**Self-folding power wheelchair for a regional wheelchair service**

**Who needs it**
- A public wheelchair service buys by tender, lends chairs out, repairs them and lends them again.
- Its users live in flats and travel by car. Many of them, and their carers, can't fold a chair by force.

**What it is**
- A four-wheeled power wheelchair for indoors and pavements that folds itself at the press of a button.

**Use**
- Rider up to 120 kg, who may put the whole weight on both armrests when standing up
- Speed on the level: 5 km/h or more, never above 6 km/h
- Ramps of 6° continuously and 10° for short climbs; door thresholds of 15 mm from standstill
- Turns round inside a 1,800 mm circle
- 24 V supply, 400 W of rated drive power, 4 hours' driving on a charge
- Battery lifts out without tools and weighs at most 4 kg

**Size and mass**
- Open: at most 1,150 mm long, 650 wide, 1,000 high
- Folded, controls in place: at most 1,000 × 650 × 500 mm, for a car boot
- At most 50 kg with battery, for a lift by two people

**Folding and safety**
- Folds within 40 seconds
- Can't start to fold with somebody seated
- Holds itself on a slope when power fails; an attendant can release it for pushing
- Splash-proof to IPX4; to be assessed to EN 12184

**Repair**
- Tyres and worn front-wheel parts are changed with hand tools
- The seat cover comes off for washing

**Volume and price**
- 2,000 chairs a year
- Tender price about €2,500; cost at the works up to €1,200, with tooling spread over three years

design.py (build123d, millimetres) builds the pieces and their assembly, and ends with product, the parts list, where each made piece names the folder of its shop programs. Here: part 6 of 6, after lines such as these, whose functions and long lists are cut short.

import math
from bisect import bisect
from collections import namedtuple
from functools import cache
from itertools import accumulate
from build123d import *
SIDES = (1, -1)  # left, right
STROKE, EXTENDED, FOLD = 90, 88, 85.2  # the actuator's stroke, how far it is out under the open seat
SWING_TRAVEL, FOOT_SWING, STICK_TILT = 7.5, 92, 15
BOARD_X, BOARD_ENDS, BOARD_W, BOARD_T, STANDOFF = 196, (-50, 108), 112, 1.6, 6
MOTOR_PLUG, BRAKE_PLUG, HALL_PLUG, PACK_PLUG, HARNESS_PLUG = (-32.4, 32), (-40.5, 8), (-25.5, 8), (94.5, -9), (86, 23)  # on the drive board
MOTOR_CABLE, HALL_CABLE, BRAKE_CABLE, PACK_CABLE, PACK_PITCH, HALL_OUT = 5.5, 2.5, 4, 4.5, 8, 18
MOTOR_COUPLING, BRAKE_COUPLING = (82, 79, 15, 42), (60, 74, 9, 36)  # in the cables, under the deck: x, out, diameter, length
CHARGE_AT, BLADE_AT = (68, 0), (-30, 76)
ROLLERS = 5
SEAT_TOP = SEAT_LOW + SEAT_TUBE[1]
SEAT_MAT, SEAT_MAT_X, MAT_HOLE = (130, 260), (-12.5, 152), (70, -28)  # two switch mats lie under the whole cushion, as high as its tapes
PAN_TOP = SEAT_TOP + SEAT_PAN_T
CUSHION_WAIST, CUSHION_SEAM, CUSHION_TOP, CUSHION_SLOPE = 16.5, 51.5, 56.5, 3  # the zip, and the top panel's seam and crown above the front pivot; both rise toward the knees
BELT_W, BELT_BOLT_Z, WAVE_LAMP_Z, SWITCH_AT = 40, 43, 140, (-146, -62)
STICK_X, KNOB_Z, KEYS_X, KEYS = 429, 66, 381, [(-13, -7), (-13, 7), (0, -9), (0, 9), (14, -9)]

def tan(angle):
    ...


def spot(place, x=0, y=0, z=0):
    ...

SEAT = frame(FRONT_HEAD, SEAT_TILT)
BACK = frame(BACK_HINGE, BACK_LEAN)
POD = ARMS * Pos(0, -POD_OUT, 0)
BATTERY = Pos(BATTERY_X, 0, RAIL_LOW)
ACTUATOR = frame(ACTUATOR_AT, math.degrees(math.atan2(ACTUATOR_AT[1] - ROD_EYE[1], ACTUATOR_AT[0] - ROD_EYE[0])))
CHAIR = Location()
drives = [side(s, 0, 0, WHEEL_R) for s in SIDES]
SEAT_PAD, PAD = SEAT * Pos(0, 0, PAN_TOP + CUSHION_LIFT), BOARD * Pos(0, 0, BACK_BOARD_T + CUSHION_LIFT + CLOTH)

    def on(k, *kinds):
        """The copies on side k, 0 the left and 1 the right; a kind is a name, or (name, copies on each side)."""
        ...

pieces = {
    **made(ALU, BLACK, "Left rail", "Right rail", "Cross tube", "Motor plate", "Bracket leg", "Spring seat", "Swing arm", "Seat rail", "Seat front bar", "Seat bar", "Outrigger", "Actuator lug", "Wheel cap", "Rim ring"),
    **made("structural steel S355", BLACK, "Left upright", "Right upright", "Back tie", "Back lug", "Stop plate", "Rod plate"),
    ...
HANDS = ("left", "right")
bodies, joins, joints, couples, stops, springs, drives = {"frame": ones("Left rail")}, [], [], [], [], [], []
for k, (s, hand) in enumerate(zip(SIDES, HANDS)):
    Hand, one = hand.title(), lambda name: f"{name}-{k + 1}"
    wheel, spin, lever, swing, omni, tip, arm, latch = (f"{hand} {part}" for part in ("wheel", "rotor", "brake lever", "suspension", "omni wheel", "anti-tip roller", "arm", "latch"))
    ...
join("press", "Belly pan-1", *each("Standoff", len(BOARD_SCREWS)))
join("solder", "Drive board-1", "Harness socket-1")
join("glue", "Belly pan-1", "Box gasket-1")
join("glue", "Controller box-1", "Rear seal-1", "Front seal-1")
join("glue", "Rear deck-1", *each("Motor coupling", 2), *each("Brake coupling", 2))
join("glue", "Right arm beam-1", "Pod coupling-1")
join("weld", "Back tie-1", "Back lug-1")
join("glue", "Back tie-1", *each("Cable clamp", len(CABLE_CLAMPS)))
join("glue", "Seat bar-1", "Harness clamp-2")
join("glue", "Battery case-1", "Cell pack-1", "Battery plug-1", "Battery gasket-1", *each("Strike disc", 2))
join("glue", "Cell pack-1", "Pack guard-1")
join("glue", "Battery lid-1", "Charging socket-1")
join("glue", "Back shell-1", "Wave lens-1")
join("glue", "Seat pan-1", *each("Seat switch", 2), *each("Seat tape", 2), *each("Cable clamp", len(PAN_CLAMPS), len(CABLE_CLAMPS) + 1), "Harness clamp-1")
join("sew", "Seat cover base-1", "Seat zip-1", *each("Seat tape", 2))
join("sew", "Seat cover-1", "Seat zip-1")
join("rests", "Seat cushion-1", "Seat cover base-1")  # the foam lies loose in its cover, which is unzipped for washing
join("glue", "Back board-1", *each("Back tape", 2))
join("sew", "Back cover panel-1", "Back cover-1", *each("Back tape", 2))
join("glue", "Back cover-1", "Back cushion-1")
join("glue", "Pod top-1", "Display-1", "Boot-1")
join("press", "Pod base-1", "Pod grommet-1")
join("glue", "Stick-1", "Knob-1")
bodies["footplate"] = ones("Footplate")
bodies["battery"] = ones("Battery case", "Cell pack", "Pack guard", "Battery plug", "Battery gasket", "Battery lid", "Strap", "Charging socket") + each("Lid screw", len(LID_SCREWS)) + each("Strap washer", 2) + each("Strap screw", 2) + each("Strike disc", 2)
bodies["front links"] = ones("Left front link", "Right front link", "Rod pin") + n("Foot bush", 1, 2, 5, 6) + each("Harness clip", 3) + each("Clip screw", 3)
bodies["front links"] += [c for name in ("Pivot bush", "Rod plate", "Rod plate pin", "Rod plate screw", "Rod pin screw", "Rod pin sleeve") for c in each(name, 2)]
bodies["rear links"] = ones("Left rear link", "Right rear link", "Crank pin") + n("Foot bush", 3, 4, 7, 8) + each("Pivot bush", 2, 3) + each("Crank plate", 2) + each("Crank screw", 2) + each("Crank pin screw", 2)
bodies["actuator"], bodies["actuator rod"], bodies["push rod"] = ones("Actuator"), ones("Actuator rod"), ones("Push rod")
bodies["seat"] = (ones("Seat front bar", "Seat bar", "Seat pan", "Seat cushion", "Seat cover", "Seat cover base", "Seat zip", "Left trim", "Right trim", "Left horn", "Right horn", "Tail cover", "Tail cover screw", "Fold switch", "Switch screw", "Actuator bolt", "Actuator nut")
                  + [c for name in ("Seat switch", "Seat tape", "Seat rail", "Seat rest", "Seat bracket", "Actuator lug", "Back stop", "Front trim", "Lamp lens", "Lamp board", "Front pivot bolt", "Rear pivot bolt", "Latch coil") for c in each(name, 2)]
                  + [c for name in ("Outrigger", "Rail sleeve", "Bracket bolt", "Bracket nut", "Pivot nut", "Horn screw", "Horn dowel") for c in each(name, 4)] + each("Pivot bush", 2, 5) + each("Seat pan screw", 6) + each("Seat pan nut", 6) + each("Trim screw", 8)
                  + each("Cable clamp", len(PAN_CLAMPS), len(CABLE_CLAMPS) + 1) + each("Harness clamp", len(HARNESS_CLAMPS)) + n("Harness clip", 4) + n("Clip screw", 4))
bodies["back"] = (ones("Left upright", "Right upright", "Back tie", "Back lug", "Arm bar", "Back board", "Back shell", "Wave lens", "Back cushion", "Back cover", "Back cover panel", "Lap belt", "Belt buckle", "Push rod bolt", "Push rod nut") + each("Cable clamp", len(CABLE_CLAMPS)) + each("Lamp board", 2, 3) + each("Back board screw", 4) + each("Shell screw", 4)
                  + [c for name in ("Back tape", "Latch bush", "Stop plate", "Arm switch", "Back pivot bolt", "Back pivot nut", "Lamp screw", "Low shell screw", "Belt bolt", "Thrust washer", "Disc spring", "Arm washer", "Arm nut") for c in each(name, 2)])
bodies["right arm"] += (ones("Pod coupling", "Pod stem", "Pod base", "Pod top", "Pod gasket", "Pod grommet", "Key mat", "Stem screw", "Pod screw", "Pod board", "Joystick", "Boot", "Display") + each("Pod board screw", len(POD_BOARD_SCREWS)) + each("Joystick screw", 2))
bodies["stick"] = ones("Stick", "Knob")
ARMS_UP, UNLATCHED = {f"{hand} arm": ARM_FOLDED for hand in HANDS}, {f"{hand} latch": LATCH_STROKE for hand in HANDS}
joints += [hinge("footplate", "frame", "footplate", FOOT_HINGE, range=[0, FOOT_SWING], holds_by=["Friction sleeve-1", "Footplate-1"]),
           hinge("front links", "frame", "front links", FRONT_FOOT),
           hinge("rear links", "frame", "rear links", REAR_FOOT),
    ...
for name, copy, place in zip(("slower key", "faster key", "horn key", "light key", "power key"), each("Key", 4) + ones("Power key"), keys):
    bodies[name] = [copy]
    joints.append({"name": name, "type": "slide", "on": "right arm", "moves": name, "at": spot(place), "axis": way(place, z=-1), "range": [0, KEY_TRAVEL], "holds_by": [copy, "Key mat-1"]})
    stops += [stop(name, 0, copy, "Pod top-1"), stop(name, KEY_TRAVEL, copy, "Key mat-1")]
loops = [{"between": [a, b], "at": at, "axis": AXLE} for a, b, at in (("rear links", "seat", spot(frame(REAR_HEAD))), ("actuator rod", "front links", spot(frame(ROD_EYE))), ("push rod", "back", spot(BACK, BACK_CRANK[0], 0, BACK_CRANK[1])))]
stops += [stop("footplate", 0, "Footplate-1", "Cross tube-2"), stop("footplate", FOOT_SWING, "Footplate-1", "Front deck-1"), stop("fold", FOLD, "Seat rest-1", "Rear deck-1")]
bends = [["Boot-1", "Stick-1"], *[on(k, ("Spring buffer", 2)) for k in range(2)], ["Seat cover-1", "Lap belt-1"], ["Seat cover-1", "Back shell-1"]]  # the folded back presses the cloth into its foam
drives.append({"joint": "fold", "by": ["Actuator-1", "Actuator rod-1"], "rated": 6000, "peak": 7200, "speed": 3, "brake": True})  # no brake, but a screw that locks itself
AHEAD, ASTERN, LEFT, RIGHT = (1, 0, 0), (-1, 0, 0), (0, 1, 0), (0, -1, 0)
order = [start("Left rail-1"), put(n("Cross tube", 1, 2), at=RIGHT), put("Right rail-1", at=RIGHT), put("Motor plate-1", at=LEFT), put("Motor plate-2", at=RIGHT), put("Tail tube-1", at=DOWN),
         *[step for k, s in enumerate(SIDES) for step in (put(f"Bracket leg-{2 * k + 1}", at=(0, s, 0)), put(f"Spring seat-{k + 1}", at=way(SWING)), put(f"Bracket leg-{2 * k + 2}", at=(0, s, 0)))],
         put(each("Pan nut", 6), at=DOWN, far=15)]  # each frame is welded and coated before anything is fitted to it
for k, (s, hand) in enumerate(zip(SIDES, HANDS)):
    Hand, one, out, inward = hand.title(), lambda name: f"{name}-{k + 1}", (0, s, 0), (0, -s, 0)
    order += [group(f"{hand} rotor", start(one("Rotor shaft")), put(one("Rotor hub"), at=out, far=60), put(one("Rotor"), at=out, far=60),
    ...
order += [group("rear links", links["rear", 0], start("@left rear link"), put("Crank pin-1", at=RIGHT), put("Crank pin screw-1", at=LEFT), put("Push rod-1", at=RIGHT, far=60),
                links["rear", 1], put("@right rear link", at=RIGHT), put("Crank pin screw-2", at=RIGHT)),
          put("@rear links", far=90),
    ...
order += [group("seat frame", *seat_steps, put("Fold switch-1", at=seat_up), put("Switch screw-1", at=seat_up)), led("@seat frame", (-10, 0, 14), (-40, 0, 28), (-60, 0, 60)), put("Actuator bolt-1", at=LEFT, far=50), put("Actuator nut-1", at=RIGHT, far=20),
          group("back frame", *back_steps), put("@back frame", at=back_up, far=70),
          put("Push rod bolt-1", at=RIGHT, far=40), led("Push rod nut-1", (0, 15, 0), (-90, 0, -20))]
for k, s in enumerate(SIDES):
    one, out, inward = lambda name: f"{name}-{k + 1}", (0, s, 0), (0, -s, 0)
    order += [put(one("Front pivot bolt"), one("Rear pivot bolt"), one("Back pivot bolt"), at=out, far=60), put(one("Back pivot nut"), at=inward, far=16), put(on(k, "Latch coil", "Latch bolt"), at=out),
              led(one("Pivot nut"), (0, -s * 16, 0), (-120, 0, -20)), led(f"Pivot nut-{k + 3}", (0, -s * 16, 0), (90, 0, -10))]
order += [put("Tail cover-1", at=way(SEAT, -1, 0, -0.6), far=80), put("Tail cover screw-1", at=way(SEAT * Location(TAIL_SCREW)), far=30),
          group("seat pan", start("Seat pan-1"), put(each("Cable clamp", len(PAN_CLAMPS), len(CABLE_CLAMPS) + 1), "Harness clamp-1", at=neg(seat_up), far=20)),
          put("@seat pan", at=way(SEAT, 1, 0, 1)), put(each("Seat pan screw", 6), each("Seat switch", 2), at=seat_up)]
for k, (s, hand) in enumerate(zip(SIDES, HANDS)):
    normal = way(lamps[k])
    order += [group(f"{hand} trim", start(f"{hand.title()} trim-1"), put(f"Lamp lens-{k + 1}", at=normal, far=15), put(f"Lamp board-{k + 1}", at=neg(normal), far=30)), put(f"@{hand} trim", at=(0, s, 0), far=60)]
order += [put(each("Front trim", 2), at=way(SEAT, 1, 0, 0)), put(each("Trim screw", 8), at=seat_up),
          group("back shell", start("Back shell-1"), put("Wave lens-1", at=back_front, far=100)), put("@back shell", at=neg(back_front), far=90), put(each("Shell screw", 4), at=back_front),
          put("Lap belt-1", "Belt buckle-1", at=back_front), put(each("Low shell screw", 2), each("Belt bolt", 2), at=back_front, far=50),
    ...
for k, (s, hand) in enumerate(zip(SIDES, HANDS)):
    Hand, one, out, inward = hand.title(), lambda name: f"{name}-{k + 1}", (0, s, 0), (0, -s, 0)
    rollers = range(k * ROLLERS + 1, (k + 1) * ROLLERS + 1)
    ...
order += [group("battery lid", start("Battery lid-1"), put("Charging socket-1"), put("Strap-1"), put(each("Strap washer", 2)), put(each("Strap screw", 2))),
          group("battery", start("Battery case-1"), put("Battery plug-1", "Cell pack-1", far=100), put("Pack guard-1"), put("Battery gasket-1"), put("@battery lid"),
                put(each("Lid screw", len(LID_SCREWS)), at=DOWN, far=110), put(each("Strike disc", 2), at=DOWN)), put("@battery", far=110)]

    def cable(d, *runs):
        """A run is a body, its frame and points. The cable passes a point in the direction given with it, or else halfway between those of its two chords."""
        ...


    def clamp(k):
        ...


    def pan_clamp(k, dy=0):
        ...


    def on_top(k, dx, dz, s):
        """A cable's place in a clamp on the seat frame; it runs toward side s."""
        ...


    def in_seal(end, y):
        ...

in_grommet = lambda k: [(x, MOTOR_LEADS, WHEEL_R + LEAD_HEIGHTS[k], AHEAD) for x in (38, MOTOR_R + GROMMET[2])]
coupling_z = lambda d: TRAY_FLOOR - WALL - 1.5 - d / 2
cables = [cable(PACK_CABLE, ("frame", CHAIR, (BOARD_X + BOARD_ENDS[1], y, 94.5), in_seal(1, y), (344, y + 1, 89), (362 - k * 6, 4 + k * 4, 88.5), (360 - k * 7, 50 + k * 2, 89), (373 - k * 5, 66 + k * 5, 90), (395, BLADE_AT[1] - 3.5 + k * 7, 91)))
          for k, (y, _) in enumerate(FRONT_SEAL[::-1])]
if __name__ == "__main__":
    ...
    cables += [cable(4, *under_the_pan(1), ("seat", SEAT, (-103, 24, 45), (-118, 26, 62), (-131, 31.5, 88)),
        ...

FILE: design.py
               cable(2.5, ("seat", SEAT, (-150, SWITCH_AT[1] + 8, 56), (-143, -40, 54), (-124, -31, 53.5), (-110, -28, 51), (-97, -28, 45.5), pan_clamp(2, 1.1), pan_clamp(3, 1.1), (54, -28, 45), (*MAT_HOLE, SEAT_TOP + 1.5, (1, 0, 0.8)), (SEAT_MAT_X[1] - SEAT_MAT[0] / 2, MAT_HOLE[1], PAN_TOP + 1.7, AHEAD))),
               cable(2, ("seat", SEAT, (-146, SWITCH_AT[1] + 8, 56), (-140, -42, 54), (-123, -34, 54), (-111, -32, 52.5), (-97, -31, 45), pan_clamp(2, -1.3), pan_clamp(3, -1.3), (60, -33, 44), pan_clamp(4), (178, -35, 43)),
                     ("actuator", ACTUATOR, (-36, -36, 20))),
               cable(2.5, ("seat", SEAT, *[(x + s * SEAT_MAT[0] / 2, -MAT_HOLE[1], PAN_TOP + 1.7) for x, s in zip(SEAT_MAT_X, SIDES)])),
               cable(2.5, ("seat", SEAT, (-152, SWITCH_AT[1] + 8, 66), (-150, -34, 68), (-148, -22, 84)),
                     ("back", BACK, (-17, -19, 4), (-17.5, -19, 28), clamp(1), (-24, -28, 72), (-30, -66, 94), (-28, -110, 116), (-20, -160, 140), (-16, -187.5, 150))),
               cable(2.5, ("back", BACK, (-16, -187.5, 153), (-22, -160, 148), (-28, -90, 146), (-29, 0, 146), (-28, 90, 146), (-22, 160, 148), (-16, 187.5, 151))),
               *[cable(3, ("seat", SEAT, (-106, s * 171, 78), (-109, s * 142, 69), (-107, s * 100, 65), on_top(2 + k, 1.8, 1.8, -s), (-112, s * 42, 68), (-127, s * 36, 87)),
                       ("back", BACK, (-15, s * 37, 6), (-18, s * 38, 28), clamp(k - 1), (-20, s * 42, 66), (-22, s * 82, 110), (-21, s * 97, 128), (-15, s * 100, 138))) for k, s in enumerate(SIDES)],
               cable(3, ("back", BACK, (-15, -60, WAVE_LAMP_Z), (-23, -30, WAVE_LAMP_Z), (-23, 30, WAVE_LAMP_Z), (-15, 60, WAVE_LAMP_Z))),
               cable(2, ("right arm", POD, (STICK_X - 14, -9, 18), (405, -9, 19), (399, -9, 25), (397, -9, 28.5))),
               cable(2, ("right arm", POD, (488, 0, 63), (487, 2, 50), (476, 10, 34), (452, 19, 20), (420, 19, 18), (403, 9, 19), (397, 1, 26))),
               *[cable(PACK_CABLE, ("battery", BATTERY, *[(BLADE_AT[0] + s * PACK_PITCH / 2, y, z) for y, z in ((8, 89), (40, 90), (62, 84), (BLADE_AT[1], 62), (BLADE_AT[1], 36))])) for s in SIDES],
               cable(PACK_CABLE, ("battery", BATTERY, (68, -30, 20), (74, -32, 35), (74.5, -30, 76), (66, -30, 89), (48, -30, 88))),
               cable(3, ("battery", BATTERY, (36, 0, 89), (50, 0, 89), (61, 0, 91)))]
    for s in SIDES:
        run = lambda *points: ("frame", CHAIR, *[(x, s * out, z, *[(a, s * b, c) for a, b, c in given]) for x, out, z, *given in points])
        (mx, m_out, md, m_long), (bx, b_out, bd, b_long) = MOTOR_COUPLING, BRAKE_COUPLING
        cables += [cable(MOTOR_CABLE, run(*in_grommet(0), (69, 173.5, 128), (81, 155, 129), (83, 138, 123), (83, 123, 97), (mx + 2, m_out + m_long / 2, coupling_z(md), RIGHT))),
                   cable(HALL_CABLE, run(*in_grommet(1), (69, 174, 122), (75, 157, 121), (75, 138, 119.5), (76, 123, 109), (77, 115, 92), (mx - 3.5, m_out + m_long / 2, coupling_z(md)))),
                   cable(MOTOR_CABLE, run((mx + 2, m_out - m_long / 2, coupling_z(md), RIGHT), (88, 44, 84.5), (104, 33, 88), in_seal(0, MOTOR_PLUG[1]), (BOARD_X + BOARD_ENDS[0], MOTOR_PLUG[1], 96))),
                   cable(HALL_CABLE, run((mx - 3.5, m_out - m_long / 2, coupling_z(md)), (84, 38, 84.5), (102, 21, 88), in_seal(0, HALL_OUT), (140, 16, 101), (157, 10, 111), (166, 8.5, 107), (BOARD_X + HALL_PLUG[0], HALL_PLUG[1], 98))),
                   cable(BRAKE_CABLE, run((34, 130, 110), (48, 123, 101), (58, 108, 89), (bx, b_out + b_long / 2, coupling_z(bd)))),
                   cable(BRAKE_CABLE, run((bx, b_out - b_long / 2, coupling_z(bd)), (64, 34, 87), (98, 10, 88.5), in_seal(0, BRAKE_PLUG[1]), (BOARD_X + BOARD_ENDS[0], BRAKE_PLUG[1], 94)))]

    product = {
        "name": "Self-folding omni-wheel power wheelchair", "yearly": 2000, "pieces": pieces,
        "bodies": bodies, "joins": joins, "joints": joints, "loops": loops, "couples": couples, "stops": stops, "springs": springs, "drives": drives, "cables": cables, "order": order,
        "bends": bends,
        "rolls": {"along": [1, 0, 0], "wheels": [entry for k, hand in enumerate(HANDS) for entry in ([f"{hand} wheel", f"Tyre-{k + 1}"], [f"{hand} omni wheel", *on(k, ("Large tread", ROLLERS), ("Small tread", ROLLERS))])]},
        "seat": "Seat cover-1",
        "tools": [{"on": "Seat cover-1", "at": spot(SEAT_PAD, 40, 0, CUSHION_TOP + 40 * tan(CUSHION_SLOPE)), "payload_kg": 120}],  # it puts 1.8 kN on the actuator in the open chair and would put 7 kN on it in the folded one; the seat mats keep it from folding
        "carries": [{"on": ["Seat cover-1"], "newtons": 1030}, {"on": ["Footplate-1"], "newtons": 150}],
        "spec": {"grams": 41800, "size": [1015, 590, 905], "volts": 24, "watts": 400, "ip": 4, "run_hours": 4},
        "show": [{"move": {"stick.tilt": 12, "roll": 500}, "seconds": 1.5}, {"light": True, "seconds": 0.3}, {"move": {"stick.tilt": 0, "footplate": FOOT_SWING, **ARMS_UP, **UNLATCHED}, "seconds": 1.2}, {"move": {"fold": FOLD}, "seconds": 2},
                 {"move": {"fold": 0}, "seconds": 1.5}, {"move": dict.fromkeys(["footplate", *ARMS_UP, *UNLATCHED], 0), "seconds": 1}],
    }
